**Background**

Packing halls stack filled Euro crates on pallets by hand. Each crate weighs up to 60 kg, and the work wears people out. We want a palletizing robot arm that travels on a raised rail and moves two crates at a time. An integrator will fit it to one customer's hall, often with a tool of their own, and will install and service it there. We expect to build about 10 a year.

**Goals**

- Carry 150 kg at the tool flange: two full crates and the gripper.
- Travel at least 2.7 m along the rail, at 1.3 m/s or more.
- Set crates on a pallet deck 144 mm high, out to 1.35 m from the rail's middle, and build stacks 2.0 m high there.
- Tilt the full load 30 degrees, for sloping conveyors.
- Place each crate within 2 mm.

**Constraints**

- Crates: 600 x 400 x 160 mm, walls 12 mm thick. Each end wall has a hand hole 114 x 34 mm, its upper edge 47 mm below the rim. One crate must also travel alone.
- Tool face: 63 mm circle, 40 mm pilot and 6 mm pin to ISO 9409-1; the threads may suit the load.
- Track no longer than 4.5 m. Below it, an opening 2.2 m wide and 750 mm high stays free for a conveyor.
- Mass without load: at most 1,600 kg, on an existing concrete floor 250 mm thick.
- Site supplies: 400 V three-phase and air at 6 bar. Dry indoor air, 5 to 35 °C, inside a fence.
- Safety to ISO 10218: losing power or air must not drop arm or crates, and end stops must take the loaded robot at full speed.
- The maker is a general machine builder: cutting, bending, welding, turning, painting, and milling up to about 1.5 m. Suppliers offer castings, forgings, mouldings, gears, heat treatment and plating.

# The design

## What the crates and the hall ask for

Two crates of 60 kg leave 30 kg for the gripper, whose mass must still be summed. I take the robot itself at 400 kg, so 550 kg moves along the rail.

The pallet deck sets the lowest working height. From wrist axis to crate bottom is 491 mm, so on a 144 mm deck the wrist stands at 635 mm. The free opening below puts the beam's underside at 872 mm and the shoulder at 1,680 mm.

## A rail instead of a waist

A fixed arm with a turning waist must reach the corners of the field. They lie 1.35 m sideways and 1.35 m out, with the wrist 1.05 m below the shoulder, which asks for 2.18 m of arm. With a rail the arm only works straight out, and 1.71 m would do. An overhead gantry needs columns beyond the pallets, where trucks drive.

So the rail gives the sideways move, and shoulder and elbow work in one plane square to it. The links are 1,000 and 1,030 mm. With the upper arm 10 degrees below level, its limit, the wrist reaches 1.53 m at pallet height.

A parallelogram linkage would keep the tool level without a motor, but it can't tilt the load. The wrist therefore has driven pitch and roll.

## A straight track without a long mill

The beam is 350 x 200 x 12 mm tube, 3,850 mm long, with two 100 mm square tubes on top. Our mills stop at 1.5 m, so the rail seats are set and not cut. Each rail lies on a 6 mm strip of bright flat. On the anchored beam, 18 set screws level the strip, and 4 mm of poured epoxy then supports it. This also takes out the error of the customer's floor.

Two size 35 rails stand 230 mm apart. The shoulder's peak torque loads one side with 12,250 / 0.23 = 53 kN. Even if one block took all of it, with its share of the weight, that stays under the block's 67 kN.

A 40 mm ball screw 3.5 m long would whirl near 900 rpm even with both ends clamped, which with a 40 mm lead gives 0.6 m/s. A module 3 rack has no such limit. The motor's 6.8 N m through 10:1 and a 33 mm pinion radius, at 85%, gives 1,750 N; 4,500 rpm gives 1.55 m/s. At the 5,250 N peak the gearbox sees 173 N m of its 200.

Each end has two shock absorbers with 100 mm of stroke, so a full-speed run into them averages 11.25 m/s² and puts about 450 N m on the roll reducer's bearings, rated for 740. With 50 mm it would be 22.5 m/s² and about 900 N m. The plungers begin 71 mm past the travel and cost none of it.

## Shoulder and elbow torque

With the arm taken as straight out, the payload asks 150 x 9.81 x 2.03 = 2,990 N m at the shoulder. The links add about 1,500 N m by estimated masses, and a load tilted 30 degrees outward adds 300 more. The motor gives 32 x 193 x 0.85 = 5,250 N m.

At the elbow the payload asks 1,520 N m, the tilt again 300, and forearm and wrist some 200; the reducer is rated at 2,225. Both joints use cycloidal reducers whose own main bearings carry the arm. Friction under the output screws is estimated at 13,000 and 5,100 N m, above the peaks of 12,250 and 4,000. The shoulder's 6% proves nothing on an estimate: the least preload and friction must be worked out, with the dowels' share.

The elbow motor lies backward along the forearm, through a pair of mitre gears in oil. There its 16 kg offsets part of the load.

## A wrist narrower than a crate

Motors on the wrist's sides would add 200 mm each to the 216 mm over its cheeks, and the 616 mm would strike a full stack beside a 400 mm crate. They sit behind the elbow instead and drive 15 mm shafts through the forearm.

Such a shaft, 1,029 mm long, whirls at about 1,700 rpm, and the motors run at 3,500. A steady with two bearings cuts the longest span to 567 mm and lifts that to about 5,600 rpm.

Small bevel gearboxes turn the drive outward to toothed belts, 20 to 28 teeth. One belt feeds the pitch reducer. The other feeds the roll reducer in the neck, so pitching also turns the roll input and the controller must correct for it. With the whole load 0.41 m below the axis, 30 degrees of tilt asks 150 x 9.81 x 0.41 x 0.5 = 302 N m, against 341. Roll has 170 N m.

On the far cheek a ball bearing of 50 x 72 x 12 mm carries the head. In a run into the end stops the load tips the head with 150 x 11.25 x 0.41 = 692 N m. Even if the pitch reducer took none of that, the bearing, 123 mm from it, would see 692 / 0.123 = 5,600 N and 700 N of weight, against a static rating of about 11,700. A thinner one of 65 x 7 mm is rated for about 6,500 and would have next to nothing in hand.

## Castings for the links, plate for the rest

Ten a year carries patterns but no permanent moulds. Base and upper arm are sand-cast ductile iron; the forearm and wrist head are sand-cast A356, as their weight loads the joints before them. The forearm is heat-treated to T6. Castings get draft, and machined faces at the joints.

The upper arm is open on its inner side, with zigzag ribs, and both reducers stand in cups inside it. The forearm is a closed 7 mm box, because the hanging load twists it when the rail accelerates. Its two hand holes are 240 and 120 mm long, with the short one toward the slim end.

Gear case, cheeks and motor plate are milled from 6061. Brackets and jaws are laser-cut and bent S235.

## Holding two crates when the air fails

The crates hang end to end, a row of 1,202 x 400 mm. Four jaws put lips 113 mm wide into the 114 mm hand holes, and fixed fingers inside the end walls hold each crate lengthwise. A friction clamp would drop its load with the air. Here the weight rests on the lips, and spring locks in the 32 mm cylinders keep the jaws shut. Two round cylinders steady the rims.

The tool flange has five M8 threads and the pin on the 63 mm circle.

## Lines across five moving axes

An energy chain lies in the channel between the top tubes. A second carrier of 24 links loops from base to elbow. Hoses run under the forearm and keep slack loops below the gripper bracket. The elbow's feedback cable hangs outside the carrier, tied at both ends.

## Building it in the hall

Columns are anchored first, then beam, strips, rails and racks. The carriage slides on before the end stops close the track. Shoulder drive and upper arm follow. The forearm is built complete on a bench and hoisted on; carrier and gripper come last. Slots on either side of each rotary joint take a gauge key for setting zero. Reducers and rack have grease ports.

## Check against the brief

- Payload 150 kg: met level at 1.35 m, with 1,990 + 1,500 = 3,490 N m of the shoulder's 5,250 and 1,720 of the elbow's 2,225. Stretched out with the load tilted, the shoulder has only about 9% in hand, on estimated masses, so that isn't shown until the parts are weighed.
- Travel and speed: met, 3.0 m and 1.5 m/s.
- Pallet deck at 1.35 m: met, 1.53 m. Stack of 2.0 m there: met, 2.3 m with the forearm level; sloped further up, it would come down on the gripper.
- Loaded tilt of 30 degrees: met at the wrist, 302 of 341 N m. With the forearm level, the elbow's 2,020 of 2,225 is as close as the shoulder, and as open.
- Placing within 2 mm: to be tested.
- Tool face: met. Crates, one or two: met in size, but the middle jaws swing about 60 mm into each crate, down to 55 mm below its rim. The buyer must say whether the goods leave that room.
- Track length: met, 4.27 m over the shock absorbers. Opening: met, 2.55 m by 872 mm.
- Mass: met by estimate, 1,400 kg.
- Supplies: met, 400 V motors and 6 bar cylinders. Air of 5 to 35 °C: suppliers must confirm it.
- No drop without power or air: every arm axis has a brake and every jaw a lock; holding to be tested. The brakes' torques aren't specified yet; the shoulder's must hold 4,790 / 193 = 25 N m.
- End stops: on the rail, the energy is met by these sums. 550 kg at 1.5 m/s is 619 J, and a drive that still pushes adds 5,250 x 0.1 = 525 J. Two absorbers take 1,440 J, against 1,144. A run with the full load is still to be tested. The tilt ratings of the shoulder and elbow reducers must cover load and links, at least 4,490 x 11.25 / 9.81 = 5,150 N m and 1,720 x 11.25 / 9.81 = 1,970 N m. Shoulder and elbow have no stops in the model yet and need them.

Weak spots:

- The loads in a full-speed run into the stops are averages. A peak half as high again would put about 680 N m on the roll reducer's bearings, rated for 740, and 9,100 N on the head bearing, rated for about 11,700. That leaves the roll reducer little in hand, so all of these bearings must be inspected afterwards. Before release, the absorbers' force curve must settle the peak.
- The forearm's corners see an estimated 40 MPa at the rail drive's peak, against a fatigue limit near 55. This is still to be tested.
- The rack runs in the open and needs regular grease.
- At peak torque over one column, each anchor pulls about 12,250 / (0.38 x 2) = 16 kN. The integrator must check the 250 mm floor for that.

design.py (build123d, millimetres) builds the pieces and their assembly, and ends with product, the parts list, where each made piece names the folder of its shop programs. Its other words: bodies: what moves as one, the first standing still; joins: how the copies of a body hold; joints: a tree, each at 0 in the pose drawn; loops: pins that close a linkage; couples: gears, screws, belts and cables; cables: drawn only; order: each copy with the way it comes from, and how far; show: about six seconds of the product at work; stands: false if it is held, hung or bolted down; mounted: what a wall, door or bench holds; yearly: how many are made in a year; spec: the ratings, loads, sizes and flows of such a product; drives: what moves each axis; tools: tool points with their payload. Part 1 of 6:

FILE: design.py
"""Crate-stacking robot on a raised rail: rail, shoulder, elbow, wrist pitch and tool roll, with a gripper for two crates.

The arm works in the x-z plane and travels along y. In each arm piece X runs along the link and Z along the joint axes, toward -y.
"""
import functools
import math
from types import SimpleNamespace as Sizes

from build123d import *


# ---- Axes and pose
SHOULDER_HEIGHT, UPPER_LENGTH, FORE_LENGTH, FLANGE_DROP = 1680, 1000, 1030, 175
UPPER_ANGLE, FORE_ANGLE = 52.5, -37  # above the horizontal
RAIL_RANGE = (-1460, 1540)
SHOULDER_RANGE = (-10 - UPPER_ANGLE, 135 - UPPER_ANGLE)  # 100 forward, which takes the crates down to the floor, to 45 back from upright
ELBOW_RANGE = (UPPER_ANGLE - FORE_ANGLE - 145, UPPER_ANGLE - FORE_ANGLE - 15)  # 35 to 165 between the links
PITCH_RANGE = (FORE_ANGLE - 20, FORE_ANGLE + 200)  # 110 each way from the forearm's line

# ---- Screws and keys
PITCH = {3: 0.5, 4: 0.7, 5: 0.8, 6: 1, 8: 1.25, 10: 1.5, 12: 1.75, 14: 2, 20: 2.5}
CLEAR = {3: 3.4, 4: 4.5, 5: 5.5, 6: 6.6, 8: 9, 10: 11, 12: 13.5, 14: 15.5}
HEAD = {3: 5.5, 4: 7, 5: 8.5, 6: 10, 8: 13, 10: 16, 12: 18, 14: 21}  # ISO 4762
SINK = {4: 8, 5: 10, 6: 11, 8: 14, 10: 17, 12: 19, 14: 22}  # counterbores
THREAD = {3: 8, 5: 10, 6: 16, 8: 18, 10: 22, 12: 24}  # depth of blind threads
KEY = {12: (4, 1.5), 14: (5, 2), 15: (5, 2), 19: (6, 2.5), 24: (8, 3), 32: (10, 3)}  # DIN 6885: width, height over the shaft
DRAFT, POCKET_DRAFT, LEAD_IN, PILOT_DEPTH, DOWEL_DEPTH = 1.2, 1.5, 0.5, 5, 14
PILOT_PLAY, SHAFT_PLAY, BEARING_PRESS, DOWEL_PRESS = 0.02, 0.04, 0.01, 0.03  # on the diameter
DIAMOND_PLAY, DIAMOND_LAND = 0.05, 0.2  # a diamond pin's head: its play, and its lands as a part of the diameter; it takes up the error in the holes' distance
EDGE_BREAK = 0.5  # on cut edges that a hand meets
PORT_D, PORT_PITCH, PORT_THREAD, PORT_WAY, PLUG_L = 8, 1, 11, 5, 8  # grease and oil ports M8 x 1, for nipples DIN 71412 and plugs DIN 906
ZERO_W, ZERO_DEPTH, ZERO_L = 6, 4, 20  # at each rotary axis's zero, a slot on either side of the joint lies in line and takes a gauge key

# ---- Ball bearings and shaft seals: bore, outside, width
B6204, B6205, B6802, B6910, B6902 = (20, 47, 14), (25, 52, 15), (15, 24, 5), (50, 72, 12), (15, 28, 7)
SHOULDER_SEAL, ELBOW_SEAL, CASE_SEAL, PITCH_SEAL, ROLL_SEAL = (50, 72, 8), (35, 52, 7), (30, 40, 7), (17, 32, 5), (24, 35, 7)

# ---- Track
FOOT_SIZE, FOOT_T, FOOT_CORNER, ANCHOR_SPAN, ANCHOR_HOLE, STUD_H, VENT = 450, 20, 30, 380, 24, 55, 40
COLUMN_SIZE, COLUMN_WALL, COLUMN_CORNER, COLUMN_LENGTH, COLUMN_YS = 300, 8, 16, 832, (-1175, 1825)
CAPITAL_W, CAPITAL_L, CAPITAL_T = 330, 440, 20
CAPITAL_HOLES = [(x, y) for x in (-120, 0, 120) for y in (-192, 192)]
BEAM_W, BEAM_H, BEAM_WALL, BEAM_CORNER, BEAM_LENGTH, BEAM_Y = 350, 200, 12, 24, 3850, 180  # the near end leaves room for travel and run-out
TUBE_SIZE, TUBE_WALL, TUBE_CORNER, TUBE_VENT = 100, 10, 16, 14
TUBE_VENTS = [-1265 + 725 * k for k in range(5)]
BEAM_BOTTOM = FOOT_T + COLUMN_LENGTH + CAPITAL_T
BEAM_TOP = BEAM_BOTTOM + BEAM_H
TRACK_TOP = BEAM_TOP + TUBE_SIZE
TUBE_X = (BEAM_W - TUBE_SIZE) / 2
CHANNEL_X = TUBE_X - TUBE_SIZE / 2
END_CAP_T, END_CAP_INSET, STOP_T, STOP_W, STOP_H, STOP_X = 12, 4, 25, 100, 305, 120
STOP_HOLES = [(x, z) for x in (-22, 22) for z in (25, 115)]
STOP_BOTTOM, DAMPER_AT, DAMPER_HOLE = BEAM_TOP - 60, (0, 275), 34
DAMPER_D, DAMPER_L, DAMPER_PROUD, DAMPER_STROKE, DAMPER_BUTTON, DAMPER_NUT = 33, 208, 12, 100, (25, 14), (38, 6.5)  # the long stroke spares the wrist's bearings
FLAG_W, FLAG_H, FLAG_L, FLAG_TOP, FLAG_PAST = 20, 25, 200, TRACK_TOP - 14, 10  # overtravel flags, which cover the whole run-out
SWITCH_GAP, SWITCH_THREAD, SWITCH_L = 2.5, 75, 90  # the switch's two nuts set the gap
STRIP_T, BED_T, BED_X, DATUM_X = 6, 4, (91, 149), 69  # each rail's seat is one strip of bright flat, levelled on set screws and bedded in epoxy, as no mill spans the beam
RAIL_STRIP_W, DATUM_STRIP_W, LEVEL_XS, LEVEL_PITCH, LEVELS = 65, BED_X[1] - DATUM_X, (95, 141), 470, 9
RAIL_SEAT = TRACK_TOP + BED_T + STRIP_T
RAIL_X, RAIL_W, RAIL_H, RAIL_WAIST, RAIL_PITCH, RAIL_LENGTH, RAIL_SINK = 115, 34, 31, 24, 80, 3840, 12  # ISO 12090 size 35
RAIL_HOLES = [RAIL_PITCH * (k + 0.5) - RAIL_LENGTH / 2 for k in range(RAIL_LENGTH // RAIL_PITCH)]
RAIL_DOWEL, RAIL_DOWEL_L = 6, 10  # the datum rail lies against a dowel between each two levelling stations
BLOCK_H, BLOCK_GAP, BLOCK_W, BLOCK_BODY, BLOCK_FLANGE, BLOCK_L, BLOCK_STEEL, BLOCK_YS = 48, 6.5, 100, 68, 18, 152, 106, (-20, 305)
BLOCK_HOLES = [(x, y) for x in (-41, 41) for y in (-31, 31)]
BLOCK_DOWEL, BLOCK_DOWEL_SPAN = 8, 80  # the datum rail's blocks lie against two dowels each
BASE_FOOT = RAIL_SEAT + BLOCK_H
MODULE, PINION_TEETH, RACK_TEETH, RACK_SIZE, RACK_BACK, RACK_SCREW_X = 3, 22, 124, 29, 26, 10
RACK_LENGTH = RACK_TEETH * MODULE * math.pi
RACK_HOLES = [RACK_LENGTH * ((k + 0.5) / 8 - 0.5) for k in range(8)]
RACK_BAR_SIZE, RACK_BAR_L = 25, 3510  # a ledge on the tube; the racks are bedded on it in epoxy, with their backs against the datum strip's edge
RACK_X, RACK_SEAT = DATUM_X, RAIL_SEAT - 27
PINION_X, PINION_Y, PINION_W, PINION_L = RACK_X - RACK_BACK - MODULE * PINION_TEETH / 2, sum(BLOCK_YS) / 2, 30, 45
RACK_Y = PINION_Y + sum(RAIL_RANGE) / 2
FEED_X, FEED_Y, PLUG_PITCH, EARTH_AT = -10, 250, 130, (-10, -150)  # the cabinet's cables come along the channel and plug in at the middle of the travel
FEED_W, FEED_H, FEED_WALL, FEED_BEND, FEED_START, FEED_TURN = 80, 54, 4, 125, 420, 1285  # the rail's energy chain; its bend moves half as far as the carriage
FEED_LOW, FEED_HEIGHT = BEAM_TOP + FEED_H / 2, BEAM_TOP + FEED_H / 2 + 2 * FEED_BEND
BRACKET_L, BRACKET_T, BRACKET_WAY, FOOT_BRACKET_HOLES, HEAD_BRACKET_HOLES = 60, 5, (72, 40), ((-48, 0), (-20, 0)), ((-47, 0), (47, 0))
GUIDE_T, GUIDE_H, GUIDE_L, GUIDE_Y, GUIDE_PLAY = 6, 30, 1640, 1270, 2  # the chain's lower run lies between two guides, under the pinion

# ---- Bought drives: flange, length, pilot (d, high), bolt circle, shaft (d, long, collar) and the thread in its end, all
RAIL_SERVO = Sizes(size=115, length=205, flange=12, pilot=(95, 3), circle=130, screw=8, shaft=(24, 40, 0), thread=None)
SHOULDER_SERVO = Sizes(size=160, length=260, flange=16, pilot=(130, 4), circle=185, screw=12, shaft=(32, 45, 7), thread=(12, 28))
ELBOW_SERVO = Sizes(size=115, length=360, flange=12, pilot=(95, 3), circle=130, screw=8, shaft=(24, 57.8, 24.5), thread=(10, 22))
WRIST_SERVO = Sizes(size=62, length=200, flange=8, pilot=(40, 2.5), circle=70, screw=5, shaft=(14, 30, 5), thread=None)
RAIL_SERVO.plug, SHOULDER_SERVO.plug, ELBOW_SERVO.plug, WRIST_SERVO.plug = (0, 0, 1), (1, 0, 0), (0, 0.6, 0.8), (0, 0.2, 1)  # the way the plugs point
SHOULDER_GEAR = Sizes(body=284, length=145, rim=325, rim_at=108, rim_t=25, circle=304, screws=16, screw=12, ratio=193, mouth=194, draw_bolt=12)
ELBOW_GEAR = Sizes(body=196, length=114, rim=238, rim_at=88, rim_t=16, circle=218, screws=12, screw=10, ratio=201, mouth=156, draw_bolt=6)
PITCH_GEAR = Sizes(body=110, length=48, rim=133, rim_at=32, rim_t=10, circle=122, screws=16, screw=5, ratio=126, mouth=84, draw_bolt=None)
ROLL_GEAR = Sizes(body=90, length=48, rim=110, rim_at=18, rim_t=10, circle=100, screws=16, screw=5, ratio=69, mouth=68, draw_bolt=None)
PLANET_SIZE, PLANET_LENGTH, PLANET_FLANGE, PLANET_PILOT, PLANET_NOSE, PLANET_CIRCLE, PLANET_RATIO = 100, 120, 10, 90, 30, 130, 10
ANGLE_SIZE, ANGLE_AXIS, ANGLE_PILOT, ANGLE_CIRCLE, ANGLE_STUB = 44, 30, 20, 30, 26  # the wrist's bevel gearboxes
WRIST_DOWEL, ANGLE_DOWEL_R = 4, 16  # a diamond pin aims each of them
MITRE_TEETH, MITRE_FACE, MITRE_TOE, MITRE_BACK, MITRE_HUB, MITRE_SPIRAL = 24, 16, 27, 60, 42, 35
GEAR_SHIM, LID_SHIM, SHIM_T = (25, 35), (37, 47), 0.5  # DIN 988; they set the mesh and the shaft's end float

# ---- Base
BASE_R, BASE_FRONT, BASE_BACK, BASE_WALL, BASE_FACE, BASE_FLOOR, BASE_BAND = 176, 95, -380, 9, 12, 25, 82
BASE_BOTTOM = BASE_FOOT - SHOULDER_HEIGHT
HOOD_BACK, HOOD_KNEE, HOOD_SLOPE = -108, (40, -108), (-170, -191)  # the sides' edge: (Y, Z)
BASE_POCKET, BASE_RIB, RIB_ANGLE, RIB_FOCUS = 110, 10, 43, -165
SHOULDER_FACE = 190  # the reducer's output face
SHOULDER_SEAT, SHOULDER_BACK = SHOULDER_FACE - SHOULDER_GEAR.rim_at - SHOULDER_GEAR.rim_t, SHOULDER_FACE - SHOULDER_GEAR.length
ADAPTER_LEDGE, ADAPTER_LEDGE_T, ADAPTER_D, ADAPTER_BODY, ADAPTER_FRONT, ADAPTER_BACK, ADAPTER_CIRCLE = 25, 20, 274, 224, 44.5, -5, 250
ADAPTER_BORE, ADAPTER_SEAL, ADAPTER_PORT_R = 64, ADAPTER_FRONT - 24, 92
SHOULDER_RING, ELBOW_RING, RING_CORD, RING_GROOVE, RING_ROOM = 200, 160, 4, 5.4, 3.1  # O-rings behind the reducers; their cord is squeezed to that room
DRIVE_PLATE_T, DRIVE_PLATE_X, DRIVE_PLATE_L, DRIVE_PLATE_CORNER, DRIVE_WINDOW = 15, (-94, 80), 212, 30, (-92, 80, 158)  # about the pinion
SENSOR_AT, SWITCH_HOLE, NOZZLE_AT, NOZZLE_L = (-75, 50), 12.5, (MODULE * PINION_TEETH / 2, 68), 29  # the nozzle lays grease into the rack's teeth
DRIVE_PLATE_HOLES = [(x, y) for x in (-60, 40) for y in (-93, 93)]
BUFFER_X, BUFFER_Y, BUFFER_D, BUFFER_H = -150, BASE_BOTTOM + 19, 40, 30
SIDE_HOLES, TAG_HOLES = (-244, -327), [(-126, -98), (-144, -98)]
BOX_AT, BOX_SIZE, BOX_HOLES, BOX_PORT = (-138, -205), (44, 80, 90), (-30, 30), 12
POST_T, POST_BEND, POST_X, POST_WAIST, POST_TIP, POST_FOOT, POST_HOLES = 8, 12, (-140, 50), (10, 225), 40, 60, ((-115, 330), (25, 330))
JUNCTION_AT, JUNCTION_SIZE, JUNCTION_HOLES = (-51, 1370), (170, 140, 72), (-44, 44)

# ---- Upper arm
UPPER_IN, UPPER_OUT, UPPER_R, UPPER_HALF, UPPER_NECK, UPPER_EDGE = 100, 220, 162, 112, 120, 24
UPPER_WALL, UPPER_RIB, UPPER_SKIN, SHOULDER_CUP, ELBOW_CUP, CUP_FLOOR = 7, 7, 9, 150, 104, 200
TRUSS_START, TRUSS_PITCH = 190, 170  # the ribs start clear of both cups, so that the core reaches every corner
UPPER_TRUSS = [(TRUSS_START + TRUSS_PITCH * k, (-1) ** (k + 1)) for k in range(5)]
ELBOW_FACE, SHOULDER_PAD, ELBOW_PAD, DOWEL = 175, 108, 72, 16
CLUSTERS = (90, 210, 330)

# ---- Forearm: rows of (X, lower Y, upper Y, half width)
FORE_ROWS = [(-205, -104, 52, 72), (-90, -110, 95, 76), (25, -111, 108, 76), (140, -97, 95, 75), (255, -79, 78, 73), (370, -66, 65, 71),
             (485, -57, 56, 69), (600, -52, 51, 67), (715, -49, 48, 66), (830, -48, 48, 65), (945, -50, 50, 65)]
FORE_WALL, FORE_CORNER, FORE_PARTING, FORE_BOSS_R, FORE_BOSS_TOP, FORE_PAD_R, FORE_PAD = 7, 11, 42, 127, 97, 90, -80
ELBOW_SEAT, ELBOW_BACK = ELBOW_FACE - ELBOW_GEAR.rim_at - ELBOW_GEAR.rim_t, ELBOW_FACE - ELBOW_GEAR.length
FORE_END, NOSE_START, NOSE_SLOT, NOSE_WAY, FORE_REAR, REAR_WALL = 932, 835, (897, 26), (23, 50), -190, 22
COVER_START, COVER_SLOPE, COVER_L, COVER_W, COVER_T, COVER_LEGS = (130, 112), -4, 692, 92, 2, (13, 28.5)
COVER_RIBS, COVER_RIB_L, COVER_SCREW_Y, WINDOWS, WINDOW_W = (14, 346, 678), 22, 24, ((70, 310), (460, 580)), 60  # the front hand hole is short, so that the slim end stays a closed box against twist
BOARD_L, BOARD_W, BOARD_T, BOARD_AT, BOARD_DROP = 100, 50, 1.6, 520, 8
BOARD_HOLES, BOARD_TERMINALS = [(x, y) for x in (-45, 45) for y in (-20, 20)], (-45, 8)
COVER_PORTS, COVER_PORT_D, COVER_PORT_Z, GLAND_NUT = (400, 430), 12.2, -15, (17, 5)  # a gland M12 grips each of the board's two cables
CLEAT_XS, CLEAT_Z, CLEAT_WAYS = (370, 600, 790), 8, (14, 28, 42)
CLIP_X, YOKE_CLIP = 826, (-120, 51)  # a P-clip grips the tool cable on either side of the wrist
CLIP_BORE, CLIP_W, CLIP_T, CLIP_LINER, CLIP_REACH, CLIP_END, CLIP_LEGS = 7, 12, 0.8, 1.5, 12, 18, 1.8
TIE_AT, TIE_LINES, TIE_W, TIE_T = (864, -125), ((15.5, 7), (24, 10), (34, 10)), 4.8, 1.2  # the three lines that drop to the gripper: Z, diameter
CASE_R, CASE_BACK, CASE_H, CASE_ROOM, CASE_DEPTH, CASE_CIRCLE, LID_T, LID_R = 92, -85, 120, 70, 86, 114, 18, 81  # elbow gear case, inside
ELBOW_WAY, CASE_WAY, LID_RELIEF, LID_SINK = 44, 34, (38, 1), 6.5
MITRE_WAY = [(82, 57), (66, 64)]  # diameter, depth: the way for the motor's gear narrows with its cone, clear of the seal's seat
CASE_PORT, BOSS_PORT_Z, BOSS_PORT_R, LID_DOWEL = (-20, -150), 51, 74, 6
CASE_AXIS = FORE_PAD - CASE_H / 2
SHAFT_TILT, SHAFT_Z, SHAFT_D, STUB_D, SHAFT_KEY, SHAFT_ROOM, SHAFT_CHAMFER = 3, 32, 15, 14, 16, 36, 0.4  # wrist drive shafts
COUPLING_D, COUPLING_GAP, HUB_L, CLAW_ROOT, CLAW_L, SPIDER_T = 30, 13, 18.5, 16, 11.5, 10  # plug-in jaw couplings, size 14
STEADY_X, STEADY_H, STEADY_T, STEADY_HOLES, STEADY_PAD = -523, 32, 12, (-9, 9), (18, 36)  # their middle bearings lift the whirling speed past 5000 rpm
MOTOR_PLATE = (140, 112, 15)
MOTOR_PLATE_HOLES = [(x, y) for x in (-50, 50) for y in (-35, 35)]
MOTOR_PLATE_DOWELS, MOTOR_PLATE_DOWEL = [(0, -35), (0, 35)], 6

# ---- Wrist
CHEEK_IN, CHEEK_OUT, CHEEK_R, CHEEK_ROOT, CHEEK_HALF, CHEEK_RAMP, CHEEK_EDGE, CHEEK_TIP = 62, 108, 75, -195, 47, -147, 12, 3
CHEEK_SCREWS, CHEEK_DOWELS, CHEEK_SINK = [(x, s * y) for x, y in ((-113, 37), (-158, 35)) for s in (1, -1)], [(-136, 35), (-136, -35)], 25
BELT_PITCH, BELT_W, BELT_T, BELT_SPAN, SMALL_TEETH, LARGE_TEETH = 5, 9, 1.75, 101.9, 20, 28  # HTD 5M, 325 long
IDLER_AT, IDLER_HUB, IDLER_H, IDLER_THROW, IDLER_THREAD = (-66, 8.5), 19, 14.5, 3.5, 13  # an eccentric idler, toothed like the small pulley, tightens each belt from inside
BELT_FLOOR, BELT_ROOM, PULLEY_Z, PULLEY_W, PULLEY_FLANGE = 90, (21, 26), 91, 12, 1
PULLEY_WAY, HEAD_RELIEF, ANGLE_SINK, ANGLE_RECESS, BEARING_SLIDE = 21, (60, 2), 5, 39, 0.01
HK1516, NEEDLE_PRESS, NEEDLE_PLAY = (15, 21, 16), 0.03, 0.03  # a needle bearing DIN 618, in an R6 seat under each small pulley, takes the belt's pull off the bevel gearbox
CHEEK_PORT_Z, CHEEK_PORT_R, CHEEK_PORT_ANGLE, NECK_PORT_DOWN, NECK_PORT_ANGLE = 83, 38, 78.75, 84, 40
LID_RADII, LID_WAIST, BELT_COVER_T = (31, 41), 35, 2
HEAD_R, HEAD_HALF, NECK_R, NECK_END, PITCH_FACE, ROLL_FACE = 74, 60.5, 60, 136, 28, 142
NECK_FLARE = [(0, 73), (25, 69.5), (50, 64), (75, 61), (100, NECK_R)]  # the neck grows out of the head: (down the neck, half width)
HEAD_WEB, HEAD_BORE, HEAD_EYE, NECK_WAY, NECK_ROOM, HEAD_SINK = 18, 50, 33, 15, (38, 70), 7
CAP_R, CAP_T, CAP_CIRCLE, CAP_JOURNAL, CAP_WEB, CAP_RECESS = 64, 8, 112, B6910[0] + BEARING_PRESS, 10, 41
FLANGE_D, FLANGE_CIRCLE, FLANGE_PILOT, FLANGE_PIN = 84, 63, 40, 6  # circle, pilot and pin of ISO 9409-1-63, with five M8 for this load
FLANGE_BORE, FLANGE_PILOT_DEPTH, FLANGE_RECESS, FLANGE_SINK = 20, 6, 2, 12
ROLL_THREAD = 17  # the roll reducer hangs on three diameters of thread in the casting

# ---- Arm cable carrier
LINK_PITCH, LINK_H, LINK_W, LINK_WALL, LINK_PIN, TONGUE_PROUD, ANCHOR_HOLES = 75, 54, 80, 5, 16, 1.5, (62, 92)
CROSSBAR_W, CROSSBAR_T = 16, 4
FEEDBACK_D, FEEDBACK_TIES, FEEDBACK_OFF = 8, (-25, 5), (14, 45)  # the elbow motor's feedback cable is tied twice to each end's crossbar; it rises before the carrier and hangs behind it
PEG_D, PEG_R, PEG_H, LINK_PLAY = 6, 18, 3, 0.2  # two pegs beside each pin run in the next link's slots, whose ends are its stops
STOP_LINKS, STOP_BEND = 3, (0, 36)  # the first six pins bend upward only: they stand out like a beam and carry the loop over the base's wall
LOOP_LINKS, LOOP_BEND, FREE_BEND = 3, (-25, 20), (-25, 36)  # the next six keep the loop wide and off the rising lines when the arm leans back; the rest fold when it reaches down
CHAIN_START, CHAIN_FIRST = (-60, 1720), -40
CHAIN_BENDS = [0, 0, 0, 0, 12, 33, 20, 20, 20, 20, 18, 9, 3, -1, -2, -2, -3, -4, -6, -10, -24, -25, -25, -25]  # at each pin, as the chain hangs on its stops, in a loop that is wide enough for the arm's whole range

# ---- Gripper; z = 0 is the tool flange
YOKE_L, YOKE_W, YOKE_T, YOKE_BEND, YOKE_END, YOKE_DEEP, YOKE_FLAT, YOKE_PORT = 506, 200, 8, 10, 50, 100, 70, (110, 44)
SPIGOT_H, SPIGOT_SHANK, FLANGE_PIN_OUT = 5, 25, 6  # the yoke's spigot for the flange's pilot, and the pin's reach into the yoke
TYPE_PLATE, TYPE_PLATE_Z, TYPE_PLATE_SPAN = (54, 16, 2), -58, 36
BAR_SIZE, BAR_L, BAR_Y, SPACER_X, SPACER_D, SPACER_BORE, SPACER_L = 35, 1250, 52.5, 222, 25, 10.5, 56
CARRIER_WASHER_T = 2  # ISO 7089 M10; the carrier's head stands on two of the same spacers, with a washer under each
BAR_BOTTOM = -YOKE_T - SPACER_L - BAR_SIZE
JAW_XS, PIVOT_DROP, PIVOT_D, PIVOT_PLAY, PIVOT_L = (601, 26), 22, 12, 0.05, 150
FRAME_T, FRAME_W, FRAME_BACK, FRAME_EAR, FRAME_NOTCH, FRAME_TAB = 6, 140, -66, 14, (-30, 31), 56
FRAME_SIDE, FRAME_FILLET = -6, 3  # the ears run the frame's whole length, as the flanges of a channel
FRAME_HOLES = [(x, y) for x in (-45, -19) for y in (-49, 49)]
FINGER_W, FINGER_ROOT, FINGER_TIP, FINGER_LEAD, FINGER_PLAY = 14, -30, -65, (6, 14), 1  # fingers inside both end walls hold each crate lengthwise
HAND_HOLE_W, HAND_HOLE_H = 114, 34
JAW_T, JAW_X, JAW_W, JAW_TOP, JAW_SKIRT, JAW_LIP, JAW_LIP_X = 4, 4, 224, (-14, 100), -72, -82, -25
JAW_LIP_W, JAW_LIP_LEAD = HAND_HOLE_W - 1, (7, 5)  # the lips fill the hand holes and hold the crate sideways
LEVER_T, LEVER_Y, LEVER_HUB, LEVER_PIN, LEVER_FOOT = 8, 20, 13, (12.5, 53), -28
JAW_STROKE, CYLINDER_SIZE, CYLINDER_L, CYLINDER_HOLES = 25, 47, 84, 32.5  # ISO 21287, bore 32
ROD_OUT, ROD_D, ROD_PITCH, ROD_THREAD = 7, 10, 1.25, 19  # its male rod end, M10 x 1.25
LOCK_D, LOCK_H, LOCKS_AT = 20, 12, (-13, -68)  # spring bolts lock the piston at either end, so that shut jaws stay shut without air
GROOVE, JAW_SWITCH_L, JAW_SWITCHES = 5, 24, ((1, -20), (-1, -45))  # a switch for each end of the stroke: side, middle
EYE_D, EYE_REACH, EYE_L, EYE_THREAD = 18, 46.5, 55.5, 22
JAW_SENSOR_HOLES = [(100, -36), (100, -58)]
PUSHER_Y, PUSHER_SEAT, PUSHER_STROKE, PUSHER_OUT, PUSHER_L, PAD_D, PAD_T = 135, -46, 80, 64, 148, 44, 18  # ISO 6432, bore 20; the crates stop it short of its stroke
STAY_T, STAY_X, STAY_TOP, STAY_REACH, STAY_HOLES = 4, (-26, 82), -12, 58, [(30, -26), (64, -26)]
VALVE_X, VALVE_SIZE, VALVE_HOLES = 180, (44, 70, 30), (-24, 24)
CRATE_L, CRATE_W, CRATE_H, CRATE_RIM, CRATE_TOP, CRATE_X = 600, 400, 160, 12, -156, 301


# ---- Places
def sin(a):
    return math.sin(math.radians(a))


def cos(a):
    return math.cos(math.radians(a))


def tan(a):
    return math.tan(math.radians(a))


def circle_of(n, d, first=0):
    return [(d / 2 * cos(first + 360 * k / n), d / 2 * sin(first + 360 * k / n)) for k in range(n)]


def clusters(r, offsets, middles=CLUSTERS):
    return [(r * cos(a + b), r * sin(a + b)) for a in middles for b in offsets]


WAYS = {"+Z": Location(), "-Z": Rot(180, 0, 0), "+Y": Rot(-90, 0, 0), "-Y": Rot(90, 0, 0), "+X": Rot(0, 90, 0), "-X": Rot(0, -90, 0)}


def facing(way, level, points):
    """Places on the face that looks that way; points give the two other coordinates, in the order X, Y, Z."""
    k = "XYZ".index(way[1])
    return [Pos(*p[:k], level, *p[k:]) * WAYS[way] for p in points]


def link_frame(x, z, angle, y=0):
    return Plane((x, y, z), (cos(angle), 0, sin(angle)), (0, -1, 0)).location


def moved(places, by):
    return [by * p for p in places]


ELBOW = (UPPER_LENGTH * cos(UPPER_ANGLE), SHOULDER_HEIGHT + UPPER_LENGTH * sin(UPPER_ANGLE))
WRIST = (ELBOW[0] + FORE_LENGTH * cos(FORE_ANGLE), ELBOW[1] + FORE_LENGTH * sin(FORE_ANGLE))
BASE_AT, UPPER_AT = link_frame(0, SHOULDER_HEIGHT, 0), link_frame(0, SHOULDER_HEIGHT, UPPER_ANGLE)
FORE_AT, CHEEK_AT, HEAD_AT = link_frame(*ELBOW, FORE_ANGLE), link_frame(*WRIST, FORE_ANGLE), link_frame(*WRIST, 0)
TOOL_AT = Pos(WRIST[0], 0, WRIST[1] - FLANGE_DROP)
COVER_ON_FORE = Pos(*COVER_START) * Rot(0, 0, COVER_SLOPE) * WAYS["+Y"]
SHAFT_LINE = Pos(FORE_LENGTH - BELT_SPAN, 0) * Rot(0, 0, SHAFT_TILT)  # origin on the small pulleys' axis, X along the drive shafts
REAR_X = round(FORE_REAR - FORE_LENGTH + BELT_SPAN)  # the forearm's rear face on that line
REAR_FACE, STEADY_ON_FORE = SHAFT_LINE * Pos(REAR_X, 0) * WAYS["-X"], SHAFT_LINE * Pos(STEADY_X, 0) * WAYS["+X"]
SHAFT_ENDS = (REAR_X - MOTOR_PLATE[2] + WRIST_SERVO.shaft[1] + COUPLING_GAP, -ANGLE_SIZE / 2 - ANGLE_STUB - COUPLING_GAP)

# The output faces of the reducers: screws (thread, depth, points), a round dowel and a diamond pin. The arm's screws alone hold 13000 and 5100 N m on dry faces
SHOULDER_GEAR.output = [(14, 28, clusters(72, (-11, 11))), (8, 20, clusters(90, (-31, -20, 0, 20, 31)))]
ELBOW_GEAR.output = [(14, 28, clusters(39, (0,))), (8, 20, clusters(58, (-25.5, -8.5, 8.5, 25.5)))]
PITCH_GEAR.output = [(6, 11, circle_of(12, 80, 15))]
ROLL_GEAR.output = [(6, 11, circle_of(6, FLANGE_CIRCLE, 30))]
SHOULDER_GEAR.dowels, ELBOW_GEAR.dowels, PITCH_GEAR.dowels, ROLL_GEAR.dowels = clusters(44, (-28, 28), (90,)), clusters(30, (-42, 42), (90,)), [], circle_of(1, FLANGE_CIRCLE)
SHOULDER_GEAR.dowel, ELBOW_GEAR.dowel, ROLL_GEAR.dowel = (DOWEL, 21), (DOWEL, 21), (FLANGE_PIN, 7)  # diameter, depth
OUTPUT_SINK = {14: 15, 8: 9}

CHAIN_Y = -FORE_PAD + CASE_H + LID_T + CARRIER_WASHER_T + SPACER_L + LINK_W / 2
CHAIN_HEADINGS, CHAIN_PINS = [CHAIN_FIRST + sum(CHAIN_BENDS[:k + 1]) for k in range(len(CHAIN_BENDS))], [CHAIN_START]
for heading in CHAIN_HEADINGS:
    CHAIN_PINS.append((CHAIN_PINS[-1][0] + LINK_PITCH * cos(heading), CHAIN_PINS[-1][1] + LINK_PITCH * sin(heading)))
CHAIN_FOOT_AT, CHAIN_HEAD_AT = link_frame(*CHAIN_START, CHAIN_FIRST, CHAIN_Y), link_frame(*CHAIN_PINS[-1], FORE_ANGLE, CHAIN_Y)
POST_Y, POST_FLOOR = CHAIN_Y + LINK_W / 2 + TONGUE_PROUD, BASE_FOOT + BASE_FLOOR
POST_ANCHOR_HOLES = [(CHAIN_START[0] - s * cos(CHAIN_FIRST), CHAIN_START[1] - s * sin(CHAIN_FIRST)) for s in ANCHOR_HOLES]
LID_ANCHOR_HOLES = [tuple(round(v, 1) for v in (FORE_AT.inverse() * CHAIN_HEAD_AT * Pos(s, 0)).position)[:2] for s in ANCHOR_HOLES]
LID_HOLES = [*clusters(LID_R, (-90, -30, 30, 90), (0,)), (CASE_BACK + 22, LID_R), (CASE_BACK + 22, -LID_R)]
LID_DOWELS = clusters(LID_R, (-60, 60), (0,))
CASE_HOLES, CASE_DOWELS = clusters(CASE_CIRCLE / 2, (-126, -90, -30, 30, 90, 126), (0,)), clusters(CASE_CIRCLE / 2, (-60, 60), (0,))
BELT_COVER_HOLES = [*clusters(35, range(-105, 106, 35), (0,)), *[(x - BELT_SPAN, y) for x, y in clusters(26, range(-90, 91, 45), (180,))], (-38, 31.5), (-38, -31.5)]


# ---- Features that many pieces share; each works on the piece that is being built
def outline(points, plane=Plane.XY):
    with BuildSketch(plane) as sketch:
        Polygon(*points, align=None)
    return sketch.sketch


def spun(points, mode=Mode.ADD):
    """Revolves (radius, z) points about Z."""
    revolve(outline(points, Plane.XZ), Axis.Z, mode=mode)


def rod(d, z0, z1, mode=Mode.ADD):
    with Locations((0, 0, (z0 + z1) / 2)):
        Cylinder(d / 2, abs(z1 - z0), mode=mode)


def bored(d, z0, z1):
    rod(d, z0, z1, Mode.SUBTRACT)


def seat(d, mouth, floor):
    """A bore with a lead-in at its mouth."""
    bored(d, mouth, floor)
    way = 1 if floor > mouth else -1
    with Locations((0, 0, mouth + way * LEAD_IN / 2)):
        Cone(*(d / 2 + LEAD_IN, d / 2)[::way], LEAD_IN, mode=Mode.SUBTRACT)


def pilot(d):
    """The diameter of a spigot for that bore."""
    return d - PILOT_PLAY


def tight(bearing):
    """The bore that a bearing is pressed into."""
    return bearing[1] - BEARING_PRESS


def ring_groove(d, face, against):
    """The groove for an O-ring in one face, which seals against another."""
    floor = against - RING_ROOM
    spun([(d / 2, face), (d / 2 + RING_GROOVE, face), (d / 2 + RING_GROOVE, floor), (d / 2, floor)], Mode.SUBTRACT)


def slab(x, y, z, mode=Mode.ADD):
    with Locations((sum(x) / 2, sum(y) / 2, sum(z) / 2)):
        Box(abs(x[1] - x[0]), abs(y[1] - y[0]), abs(z[1] - z[0]), mode=mode)


def both(size):
    return (-size / 2, size / 2)


def drilled(places, d, depth):
    with Locations(*places):
        bored(d, 0, -depth)


def tapped(places, d, depth=None, pitch=None):
    """A blind thread, with the tap drill running on for two and a half pitches."""
    depth, pitch = depth or THREAD[d], pitch or PITCH[d]
    drilled(places, d, depth)
    drilled(places, round(d - pitch + 0.01, 1), depth + 2.5 * pitch)


def ported(places, depth):
    """A port for a nipple or plug, whose tap drill runs on to the grease."""
    drilled(places, PORT_D, PORT_THREAD)
    drilled(places, PORT_D - PORT_PITCH, depth)


def radial(r, z, angles):
    """Places on a round face about Z."""
    return [Rot(0, 0, a) * Pos(r, 0, z) * WAYS["+X"] for a in angles]


def reamed(places, d):
    """A blind dowel hole; the drill goes a little deeper than the reamer."""
    drilled(places, d, DOWEL_DEPTH)
    drilled(places, round(d - 0.3, 1), DOWEL_DEPTH + 1)


def counterbored(places, screw, sink, depth):
    drilled(places, CLEAR[screw], depth)
    drilled(places, SINK[screw], sink)


def countersunk(places, d):
    """Breaks the edge at the mouth of a hole."""
    with Locations(*[place * Pos(0, 0, -EDGE_BREAK / 2) for place in places]):
        Cone(d / 2, d / 2 + EDGE_BREAK, EDGE_BREAK, mode=Mode.SUBTRACT)


def zero_at(way, level, angle, r):
    """The inner end of a zero slot on the face that looks that way; X points outward."""
    return Rot(0, 0, angle) * Pos(r, 0, level) * WAYS[way]


def zero_slot(place):
    with BuildSketch(Plane(place * Pos(ZERO_L / 2, 0))) as slot:
        SlotCenterToCenter(ZERO_L, ZERO_W)
    extrude(slot.sketch, ZERO_DEPTH, both=True, mode=Mode.SUBTRACT)


def key(d, z0, z1):
    """The key that comes with a bought shaft, toward +X."""
    slab((0, d / 2 + KEY[d][1]), both(KEY[d][0]), (z0, z1))


def keyway_top(d):
    return d / 2 + KEY[d][1] + 0.3


def key_floor(d):
    return d / 2 + KEY[d][1] - min(KEY[d][0], 7)


def keyed_bore(d, z0, z1):
    bored(d, z0, z1)
    slab((0, keyway_top(d)), both(KEY[d][0]), (z0, z1), Mode.SUBTRACT)


def key_seat(d, plane, length):
    """A keyway along the plane's x, in the shaft whose axis lies in that plane."""
    with BuildSketch(plane.offset(key_floor(d))) as slot:
        SlotOverall(length, KEY[d][0])
    extrude(slot.sketch, d, mode=Mode.SUBTRACT)


def bend(plane, centre, t, start, width, radius=None):
    """A right-angle bend, with an inside radius of one thickness unless one is given: the quarter from that angle on, centred on the plane."""
    r = radius or t
    with BuildSketch(plane) as quarter:
        with Locations(centre):
            Circle(r + t)
            Circle(r, mode=Mode.SUBTRACT)
            Rectangle(r + t, r + t, rotation=start, align=Align.MIN, mode=Mode.INTERSECT)
    extrude(quarter.sketch, width / 2, both=True)


def tooth(teeth, backlash):
    """One involute tooth of MODULE, as (across, up from the pitch circle) points."""
    r = MODULE * teeth / 2
    base, flank = r * cos(20), []
    for up in (-1.6, -0.6, -0.3, 0, 0.35, 0.7, 1):
        radius = r + up * MODULE
        a = math.acos(min(1, base / radius))
        half = (math.pi * MODULE / 2 - backlash) / (2 * r) + tan(20) - math.radians(20) - math.tan(a) + a
        flank.append((radius * math.sin(half), radius * math.cos(half) - r))
    return flank + [(-x, y) for x, y in flank[::-1]]


# ---- Track
def foot_plate_blank():
    with BuildSketch() as blank:
        RectangleRounded(FOOT_SIZE, FOOT_SIZE, FOOT_CORNER)
        Circle(VENT / 2, mode=Mode.SUBTRACT)  # vents the column
        with GridLocations(ANCHOR_SPAN, ANCHOR_SPAN, 2, 2):
            Circle(ANCHOR_HOLE / 2, mode=Mode.SUBTRACT)
    return blank.sketch


def make_foot_plate():
    with BuildPart() as plate:
        extrude(foot_plate_blank(), FOOT_T)
        chamfer(plate.faces().sort_by(Axis.Z)[-1].outer_wire().edges(), EDGE_BREAK)
    return plate.part


def box_section(w, h, wall, corner, plane):
    with BuildSketch(plane) as section:
        RectangleRounded(w, h, corner)
        RectangleRounded(w - 2 * wall, h - 2 * wall, corner - wall, mode=Mode.SUBTRACT)
    return section.sketch


def make_column():
    with BuildPart() as column:
        extrude(box_section(COLUMN_SIZE, COLUMN_SIZE, COLUMN_WALL, COLUMN_CORNER, Plane.XY), COLUMN_LENGTH)
    return column.part


def head_plate_blank():
    with BuildSketch() as blank:
        RectangleRounded(CAPITAL_W, CAPITAL_L, 10)
        Circle(VENT / 2, mode=Mode.SUBTRACT)
    return blank.sketch


def make_head_plate():
    with BuildPart() as plate:
        extrude(head_plate_blank(), CAPITAL_T)
        chamfer([edge for face in plate.faces().filter_by(Axis.Z) for edge in face.outer_wire().edges()], EDGE_BREAK)
        drilled(facing("+Z", CAPITAL_T, CAPITAL_HOLES), CLEAR[12], CAPITAL_T)
    return plate.part


BEAM_SCREWS = facing("-Z", 0, [(x, y + c - BEAM_Y) for c in COLUMN_YS for x, y in CAPITAL_HOLES])
FEED_FOOT_AT = Pos(FEED_X, FEED_START, FEED_LOW) * Rot(0, 0, 90)
FEED_SCREWS = facing("+Z", BEAM_H, [*[(FEED_X + x, FEED_Y - BEAM_Y + y) for x, y in ((0, -PLUG_PITCH / 2), (0, PLUG_PITCH / 2), EARTH_AT)], *[(FEED_X, FEED_START - BEAM_Y + y) for y, _ in FOOT_BRACKET_HOLES]])


def make_beam():
    with BuildPart() as beam:
        extrude(box_section(BEAM_W, BEAM_H, BEAM_WALL, BEAM_CORNER, Plane.XZ.shift_origin((0, 0, BEAM_H / 2))), BEAM_LENGTH / 2, both=True)
        drilled(BEAM_SCREWS, 12, BEAM_WALL)
        drilled(FEED_SCREWS, 6, BEAM_WALL)
    return beam.part


def make_top_tube():
    with BuildPart() as tube:
        extrude(box_section(TUBE_SIZE, TUBE_SIZE, TUBE_WALL, TUBE_CORNER, Plane.XZ), BEAM_LENGTH / 2, both=True)
        drilled(facing("+Z", TUBE_SIZE / 2, [(RAIL_X - TUBE_X, y) for y in RAIL_HOLES]), 8, TUBE_WALL)
        vents = facing("+X", TUBE_SIZE / 2, [(y, 0) for y in TUBE_VENTS])
        drilled(vents, TUBE_VENT, TUBE_WALL)
        countersunk(vents, TUBE_VENT)
    return tube.part


LEVEL_YS = [LEVEL_PITCH * (k - (LEVELS - 1) / 2) for k in range(LEVELS)]
STRIP_HOLES, LEVEL_HOLES = [(RAIL_X, y) for y in RAIL_HOLES], [(x, y) for x in LEVEL_XS for y in LEVEL_YS]
RAIL_DOWELS = [(RAIL_X - (RAIL_W + RAIL_DOWEL) / 2, y + LEVEL_PITCH / 2) for y in LEVEL_YS[:-1]]


def seat_strip(width):
    """A rail's seat; X is measured from the beam's middle."""
    with BuildPart() as strip:
        slab((BED_X[1] - width, BED_X[1]), both(RAIL_LENGTH), (0, STRIP_T))
        drilled(facing("+Z", STRIP_T, STRIP_HOLES), CLEAR[8], STRIP_T)
        drilled(facing("+Z", STRIP_T, LEVEL_HOLES), 6, STRIP_T)
    return strip.part


def make_rail_strip():
    return seat_strip(RAIL_STRIP_W)


def make_datum_strip():
    with BuildPart() as strip:
        add(seat_strip(DATUM_STRIP_W))
        drilled(facing("+Z", STRIP_T, RAIL_DOWELS), RAIL_DOWEL - DOWEL_PRESS, STRIP_T)
    return strip.part


def make_rail_bed():
    with BuildPart() as bed:
        slab(BED_X, both(RAIL_LENGTH), (0, BED_T))
        drilled(facing("+Z", BED_T, STRIP_HOLES), CLEAR[8], BED_T)
        drilled(facing("+Z", BED_T, LEVEL_HOLES), 6, BED_T)
    return bed.part


RACK_SCREWS = [(-RACK_SCREW_X, y) for y in RACK_HOLES]
RACK_TAPS = [(RACK_X + x, y + k * RACK_LENGTH) for k in (-1, 0, 1) for x, y in RACK_SCREWS]


def make_rack_bar():
    with BuildPart() as bar:
        slab((CHANNEL_X - RACK_BAR_SIZE, CHANNEL_X), both(RACK_BAR_L), (-RACK_BAR_SIZE, 0))
        tapped(facing("+Z", 0, RACK_TAPS), 8)
    return bar.part


def make_rack_bed():
    with BuildPart() as bed:
        slab((CHANNEL_X - RACK_BAR_SIZE, RACK_X), both(RACK_BAR_L), (0, BED_T))
        drilled(facing("+Z", BED_T, RACK_TAPS), CLEAR[8], BED_T)
    return bed.part


def make_chain_guide():
    with BuildPart() as guide:
        slab(both(GUIDE_T), both(GUIDE_L), (0, GUIDE_H))
    return guide.part


def make_flag():
    with BuildPart() as flag:
        slab((0, FLAG_W), both(FLAG_L), (-FLAG_H, 0))
    return flag.part


END_CAP_HOLES = [(s * (STOP_X + x), STOP_BOTTOM - BEAM_BOTTOM + z) for s in (-1, 1) for x, z in STOP_HOLES]


def end_cap_blank():
    """It stands in from the beam's outline by the leg of its weld, which covers the sawn edge."""
    with BuildSketch() as blank:
        with Locations((0, (BEAM_H + TUBE_SIZE) / 2)):
            RectangleRounded(BEAM_W - 2 * END_CAP_INSET, BEAM_H + TUBE_SIZE - 2 * END_CAP_INSET, TUBE_CORNER)
        with Locations((0, BEAM_H + TUBE_SIZE)):  # the channel stays open for the energy chain
            RectangleRounded(2 * CHANNEL_X - 6, 2 * TUBE_SIZE + 4, 10, mode=Mode.SUBTRACT)
    return blank.sketch


def make_end_cap():
    with BuildPart() as cap:
        extrude(end_cap_blank(), END_CAP_T)
        chamfer(cap.edges().group_by(Axis.Z)[-1], EDGE_BREAK)
        drilled(facing("+Z", END_CAP_T, END_CAP_HOLES), 10, END_CAP_T)
    return cap.part


def make_end_stop():
    with BuildPart() as stop:
        with BuildSketch():
            with Locations((0, STOP_H / 2)):
                RectangleRounded(STOP_W, STOP_H, 15)
            with Locations(DAMPER_AT):
                Circle(DAMPER_HOLE / 2, mode=Mode.SUBTRACT)
        extrude(amount=STOP_T)
        drilled(facing("+Z", STOP_T, STOP_HOLES), CLEAR[10], STOP_T)
    return stop.part


# ---- Base
def base_half(z):
    return BASE_R - (BASE_FRONT - z) * tan(DRAFT)


def base_hull(inset, bottom, front, back):
    """The round-topped outline, drawn back with its draft."""
    with BuildPart() as hull:
        for z in (front, back):
            r = base_half(z) - inset
            with BuildSketch(Plane.XY.offset(z)):
                with BuildLine():
                    Polyline((-r, 0), (-r, bottom(z)), (r, bottom(z)), (r, 0))
                    ThreePointArc((r, 0), (0, r), (-r, 0))
                make_face()
        loft(ruled=True)
    return hull.part

def base_pockets():
    with BuildSketch(Plane.XY.offset(BASE_FRONT)) as pockets:  # three ribs spread from under the boss
        with Locations((0, BASE_BOTTOM + BASE_BAND)):
            Rectangle(2 * (BASE_R - BASE_WALL), -BASE_BOTTOM - BASE_BAND, align=(Align.CENTER, Align.MIN))
        Circle(BASE_R - 2, mode=Mode.SUBTRACT)
        with Locations((0, RIB_FOCUS)):
            for angle in (-RIB_ANGLE, 0, RIB_ANGLE):
                Rectangle(BASE_RIB, 300, rotation=angle, align=(Align.CENTER, Align.MAX), mode=Mode.SUBTRACT)
        fillet(pockets.vertices(), 9)
    return pockets.sketch


def base_outside(bottom=lambda z: BASE_BOTTOM):
    band = (BASE_BOTTOM + BASE_BAND, BASE_BACK)
    with BuildPart() as outside:
        add(base_hull(0, bottom, BASE_FRONT, BASE_BACK))
        with BuildSketch(Plane.YZ):  # the sides fall away toward the back
            with BuildLine():
                Polyline(HOOD_KNEE, (BASE_R + 1, HOOD_BACK), (BASE_R + 1, BASE_BACK), band, HOOD_SLOPE)
                TangentArc(HOOD_KNEE, HOOD_SLOPE, tangent=(-1, 0))
            make_face()
        extrude(amount=BASE_R + 1, both=True, mode=Mode.SUBTRACT)
    return outside.part


def base_room(past=1):
    """The inside, which runs past the open back."""
    floor, wall = BASE_BOTTOM + BASE_FLOOR, BASE_FRONT - BASE_POCKET - BASE_WALL
    with BuildPart() as room:
        add(base_hull(BASE_WALL, lambda z: floor, BASE_FRONT - BASE_FACE, BASE_BACK - past))
        slab(both(400), (BASE_BOTTOM + BASE_BAND - BASE_WALL, 200), (wall, BASE_FRONT), Mode.SUBTRACT)
        rod(2 * (base_half(wall) - BASE_WALL - 8), wall, ADAPTER_LEDGE - ADAPTER_LEDGE_T)
        slab(both(400), (BASE_BOTTOM, BASE_BOTTOM + BASE_BAND), (BASE_BACK + BASE_FACE, BASE_BACK - past), Mode.SUBTRACT)
    return room.part


def rim_holes(gear):
    return circle_of(gear.screws, gear.circle, 0 if gear is PITCH_GEAR else 180 / gear.screws)


def output_d(gear):
    return round(0.87 * gear.body)


def motor_holes(servo):
    return circle_of(4, servo.circle, 45)


BLOCK_PLACES = [(x, y) for x in (-RAIL_X, RAIL_X) for y in BLOCK_YS]
BLOCK_SCREWS = facing("-Y", BASE_BOTTOM, [(x + a, -y - b) for x, y in BLOCK_PLACES for a, b in BLOCK_HOLES])
BLOCK_DOWELS = facing("-Y", BASE_BOTTOM, [(RAIL_X - (BLOCK_W + BLOCK_DOWEL) / 2, -y - b) for y in BLOCK_YS for b in both(BLOCK_DOWEL_SPAN)])
DRIVE_PLATE_SCREWS = facing("-Y", BASE_BOTTOM, [(PINION_X + x, -PINION_Y - y) for x, y in DRIVE_PLATE_HOLES])
POST_TAPS = facing("-Y", BASE_BOTTOM, [(x, -y) for x, y in POST_HOLES])
BUFFERS = facing("+Z", BASE_FRONT, [(BUFFER_X, BUFFER_Y)]) + facing("-Z", BASE_BACK, [(BUFFER_X + 8, BUFFER_Y)])
ADAPTER_HOLES = circle_of(8, ADAPTER_CIRCLE)
ADAPTER_PORTS = facing("-Z", ADAPTER_BACK, [(0, -ADAPTER_PORT_R), (0, ADAPTER_PORT_R)])  # grease goes in below and comes out above
BOX_SEAT = Pos(*BOX_AT, BASE_FRONT - BASE_POCKET)
BOX_SCREWS = moved(facing("+Z", 0, [(0, y) for y in BOX_HOLES]), BOX_SEAT)
SIDE_TAPS = [Pos(base_half(z), BASE_BOTTOM + 14, z) * Rot(0, -DRAFT, 0) * WAYS["+X"] for z in SIDE_HOLES]
TAG_TAPS = [Pos(base_half(z), y, z) * Rot(0, -DRAFT, 0) * WAYS["+X"] for y, z in TAG_HOLES]
BASE_ZERO = zero_at("+Z", BASE_FRONT, 180, SHOULDER_GEAR.rim / 2 - 2.5)  # the shoulder's zero: the upper arm upright


def drive_window():
    with BuildSketch(Plane.XZ.offset(-BASE_BOTTOM)) as window:  # the rail gearbox passes through the floor
        with Locations((PINION_X + sum(DRIVE_WINDOW[:2]) / 2, -PINION_Y)):
            RectangleRounded(DRIVE_WINDOW[1] - DRIVE_WINDOW[0], DRIVE_WINDOW[2], 12)
    return window.sketch


def make_base():
    with BuildPart() as base:
        add(base_outside())
        extrude(base_pockets(), -BASE_POCKET, taper=POCKET_DRAFT, mode=Mode.SUBTRACT)
        add(base_room(), mode=Mode.SUBTRACT)
        bored(SHOULDER_GEAR.rim + 3, BASE_FRONT, SHOULDER_SEAT)
        seat(SHOULDER_GEAR.body, SHOULDER_SEAT, ADAPTER_LEDGE)
        seat(ADAPTER_BODY, ADAPTER_LEDGE, ADAPTER_LEDGE - ADAPTER_LEDGE_T)
        tapped(facing("+Z", SHOULDER_SEAT, rim_holes(SHOULDER_GEAR)), 12)
        drilled(facing("+Z", ADAPTER_LEDGE, ADAPTER_HOLES), 8, ADAPTER_LEDGE_T)
        extrude(drive_window(), -BASE_FLOOR, mode=Mode.SUBTRACT)
        tapped(BLOCK_SCREWS, 8)
        drilled(BLOCK_DOWELS, BLOCK_DOWEL - DOWEL_PRESS, DOWEL_DEPTH)
        drilled(DRIVE_PLATE_SCREWS, CLEAR[12], BASE_FLOOR)  # with play round the M10 screws, to set the mesh from above
        drilled(POST_TAPS, 8, BASE_FLOOR)
        tapped(BUFFERS, 8)
        drilled(BOX_SCREWS, 5, BASE_WALL)
        drilled([BOX_SEAT], BOX_PORT, BASE_WALL)
        tapped(SIDE_TAPS, 6)  # for a wiper bracket
        drilled(TAG_TAPS, 5, BASE_WALL)  # for a cable clip
        zero_slot(BASE_ZERO)
    return base.part


def make_drive_plate():
    with BuildPart() as plate:
        with BuildSketch() as shape:
            with Locations((sum(DRIVE_PLATE_X) / 2, 0)):
                Rectangle(DRIVE_PLATE_X[1] - DRIVE_PLATE_X[0], DRIVE_PLATE_L)
            chamfer(shape.vertices(), DRIVE_PLATE_CORNER)  # clear of the runner blocks
        extrude(amount=-DRIVE_PLATE_T)
        seat(PLANET_PILOT, 0, -DRIVE_PLATE_T)
        drilled(facing("+Z", 0, circle_of(4, PLANET_CIRCLE)), 8, DRIVE_PLATE_T)
        drilled(facing("+Z", 0, DRIVE_PLATE_HOLES), 10, DRIVE_PLATE_T)
        drilled(facing("+Z", 0, [SENSOR_AT]), SWITCH_HOLE, DRIVE_PLATE_T)
        drilled(facing("+Z", 0, [NOZZLE_AT]), PORT_D, DRIVE_PLATE_T)
    return plate.part


def make_shoulder_adapter():
    spigot, c = pilot(ADAPTER_BODY) / 2, LEAD_IN
    with BuildPart() as adapter:
        spun([(0, ADAPTER_BACK), (spigot - c, ADAPTER_BACK), (spigot, ADAPTER_BACK + c), (spigot, ADAPTER_LEDGE), (ADAPTER_D / 2, ADAPTER_LEDGE), (ADAPTER_D / 2, ADAPTER_FRONT), (0, ADAPTER_FRONT)])
        bored(ADAPTER_BORE, ADAPTER_BACK, ADAPTER_FRONT)
        seat(SHOULDER_SERVO.pilot[0], ADAPTER_BACK, ADAPTER_BACK + PILOT_DEPTH)
        seat(SHOULDER_SEAL[1], ADAPTER_FRONT, ADAPTER_SEAL)
        ring_groove(SHOULDER_RING, ADAPTER_FRONT, SHOULDER_BACK)
        counterbored(facing("+Z", ADAPTER_FRONT, ADAPTER_HOLES), 8, OUTPUT_SINK[8], ADAPTER_FRONT - ADAPTER_LEDGE)
        tapped(facing("-Z", ADAPTER_BACK, motor_holes(SHOULDER_SERVO)), 12)
        ported(ADAPTER_PORTS, ADAPTER_FRONT - ADAPTER_BACK)
    return adapter.part


def post_outline():
    """The chain post's upright, as (x, height)."""
    top, (waist, knee) = round(POST_ANCHOR_HOLES[-1][1]) - POST_FLOOR + 18, POST_WAIST
    return [(POST_X[0], POST_T + POST_BEND), (POST_X[1], POST_T + POST_BEND), (POST_X[1], knee - POST_X[1] + waist), POST_WAIST, (POST_X[0] + POST_TIP, top), (POST_X[0], top)]


JUNCTION_SCREWS = [(JUNCTION_AT[0] + s * JUNCTION_HOLES[0], JUNCTION_AT[1] - s * JUNCTION_HOLES[1]) for s in (-1, 1)]
POST_BRACKET_HOLES = [(FEED_X + x, FEED_HEIGHT) for x, _ in HEAD_BRACKET_HOLES]


def chain_post_blank(edge=0):
    """The post as it is cut and bent; edge is the chamfer round its upright."""
    t, width = POST_T, POST_X[1] - POST_X[0]
    with BuildPart() as blank:
        extrude(outline(post_outline(), Plane.XZ), t, dir=(0, 1, 0))
        if edge:
            chamfer(blank.faces().filter_by(Axis.Y).edges().filter_by(lambda e: e.center().Z > t + POST_BEND + 1), edge)
        bend(Plane.YZ.offset(sum(POST_X) / 2), (-POST_BEND, t + POST_BEND), t, 270, width, POST_BEND)
        slab(POST_X, (-POST_BEND, t - POST_FOOT), (0, t))
        with BuildSketch(Plane.XZ):  # the way from the rail's energy chain into the junction box
            with Locations((FEED_X, FEED_HEIGHT - POST_FLOOR)):
                RectangleRounded(*BRACKET_WAY, 8)
        extrude(amount=-t, mode=Mode.SUBTRACT)
    return blank.part


def make_chain_post():
    t = POST_T
    with BuildPart() as post:
        add(chain_post_blank(EDGE_BREAK))
        drilled(facing("+Z", t, [(x, y - POST_Y) for x, y in POST_HOLES]), CLEAR[8], t)
        for d, points in ((6, POST_ANCHOR_HOLES + POST_BRACKET_HOLES), (CLEAR[6], JUNCTION_SCREWS)):
            drilled(facing("+Y", t, [(x, z - POST_FLOOR) for x, z in points]), d, t)
    return post.part


# ---- Upper arm
def upper_outline(inset=0):
    r, half, neck = UPPER_R - inset, UPPER_HALF - inset, UPPER_NECK + inset
    x = math.sqrt((r + neck) ** 2 - (half + neck) ** 2)
    meet = (x * r / (r + neck), (half + neck) * r / (r + neck))
    with BuildSketch(Plane.XY.offset(UPPER_IN)) as sketch:
        with BuildLine():
            ThreePointArc(meet, (-r, 0), (meet[0], -meet[1]))
            ThreePointArc((UPPER_LENGTH, half), (UPPER_LENGTH + half, 0), (UPPER_LENGTH, -half))
            for s in (1, -1):
                TangentArc((x, s * half), (meet[0], s * meet[1]), tangent=(-1, 0))
                Line((x, s * half), (UPPER_LENGTH, s * half))
        make_face()
    return sketch.sketch
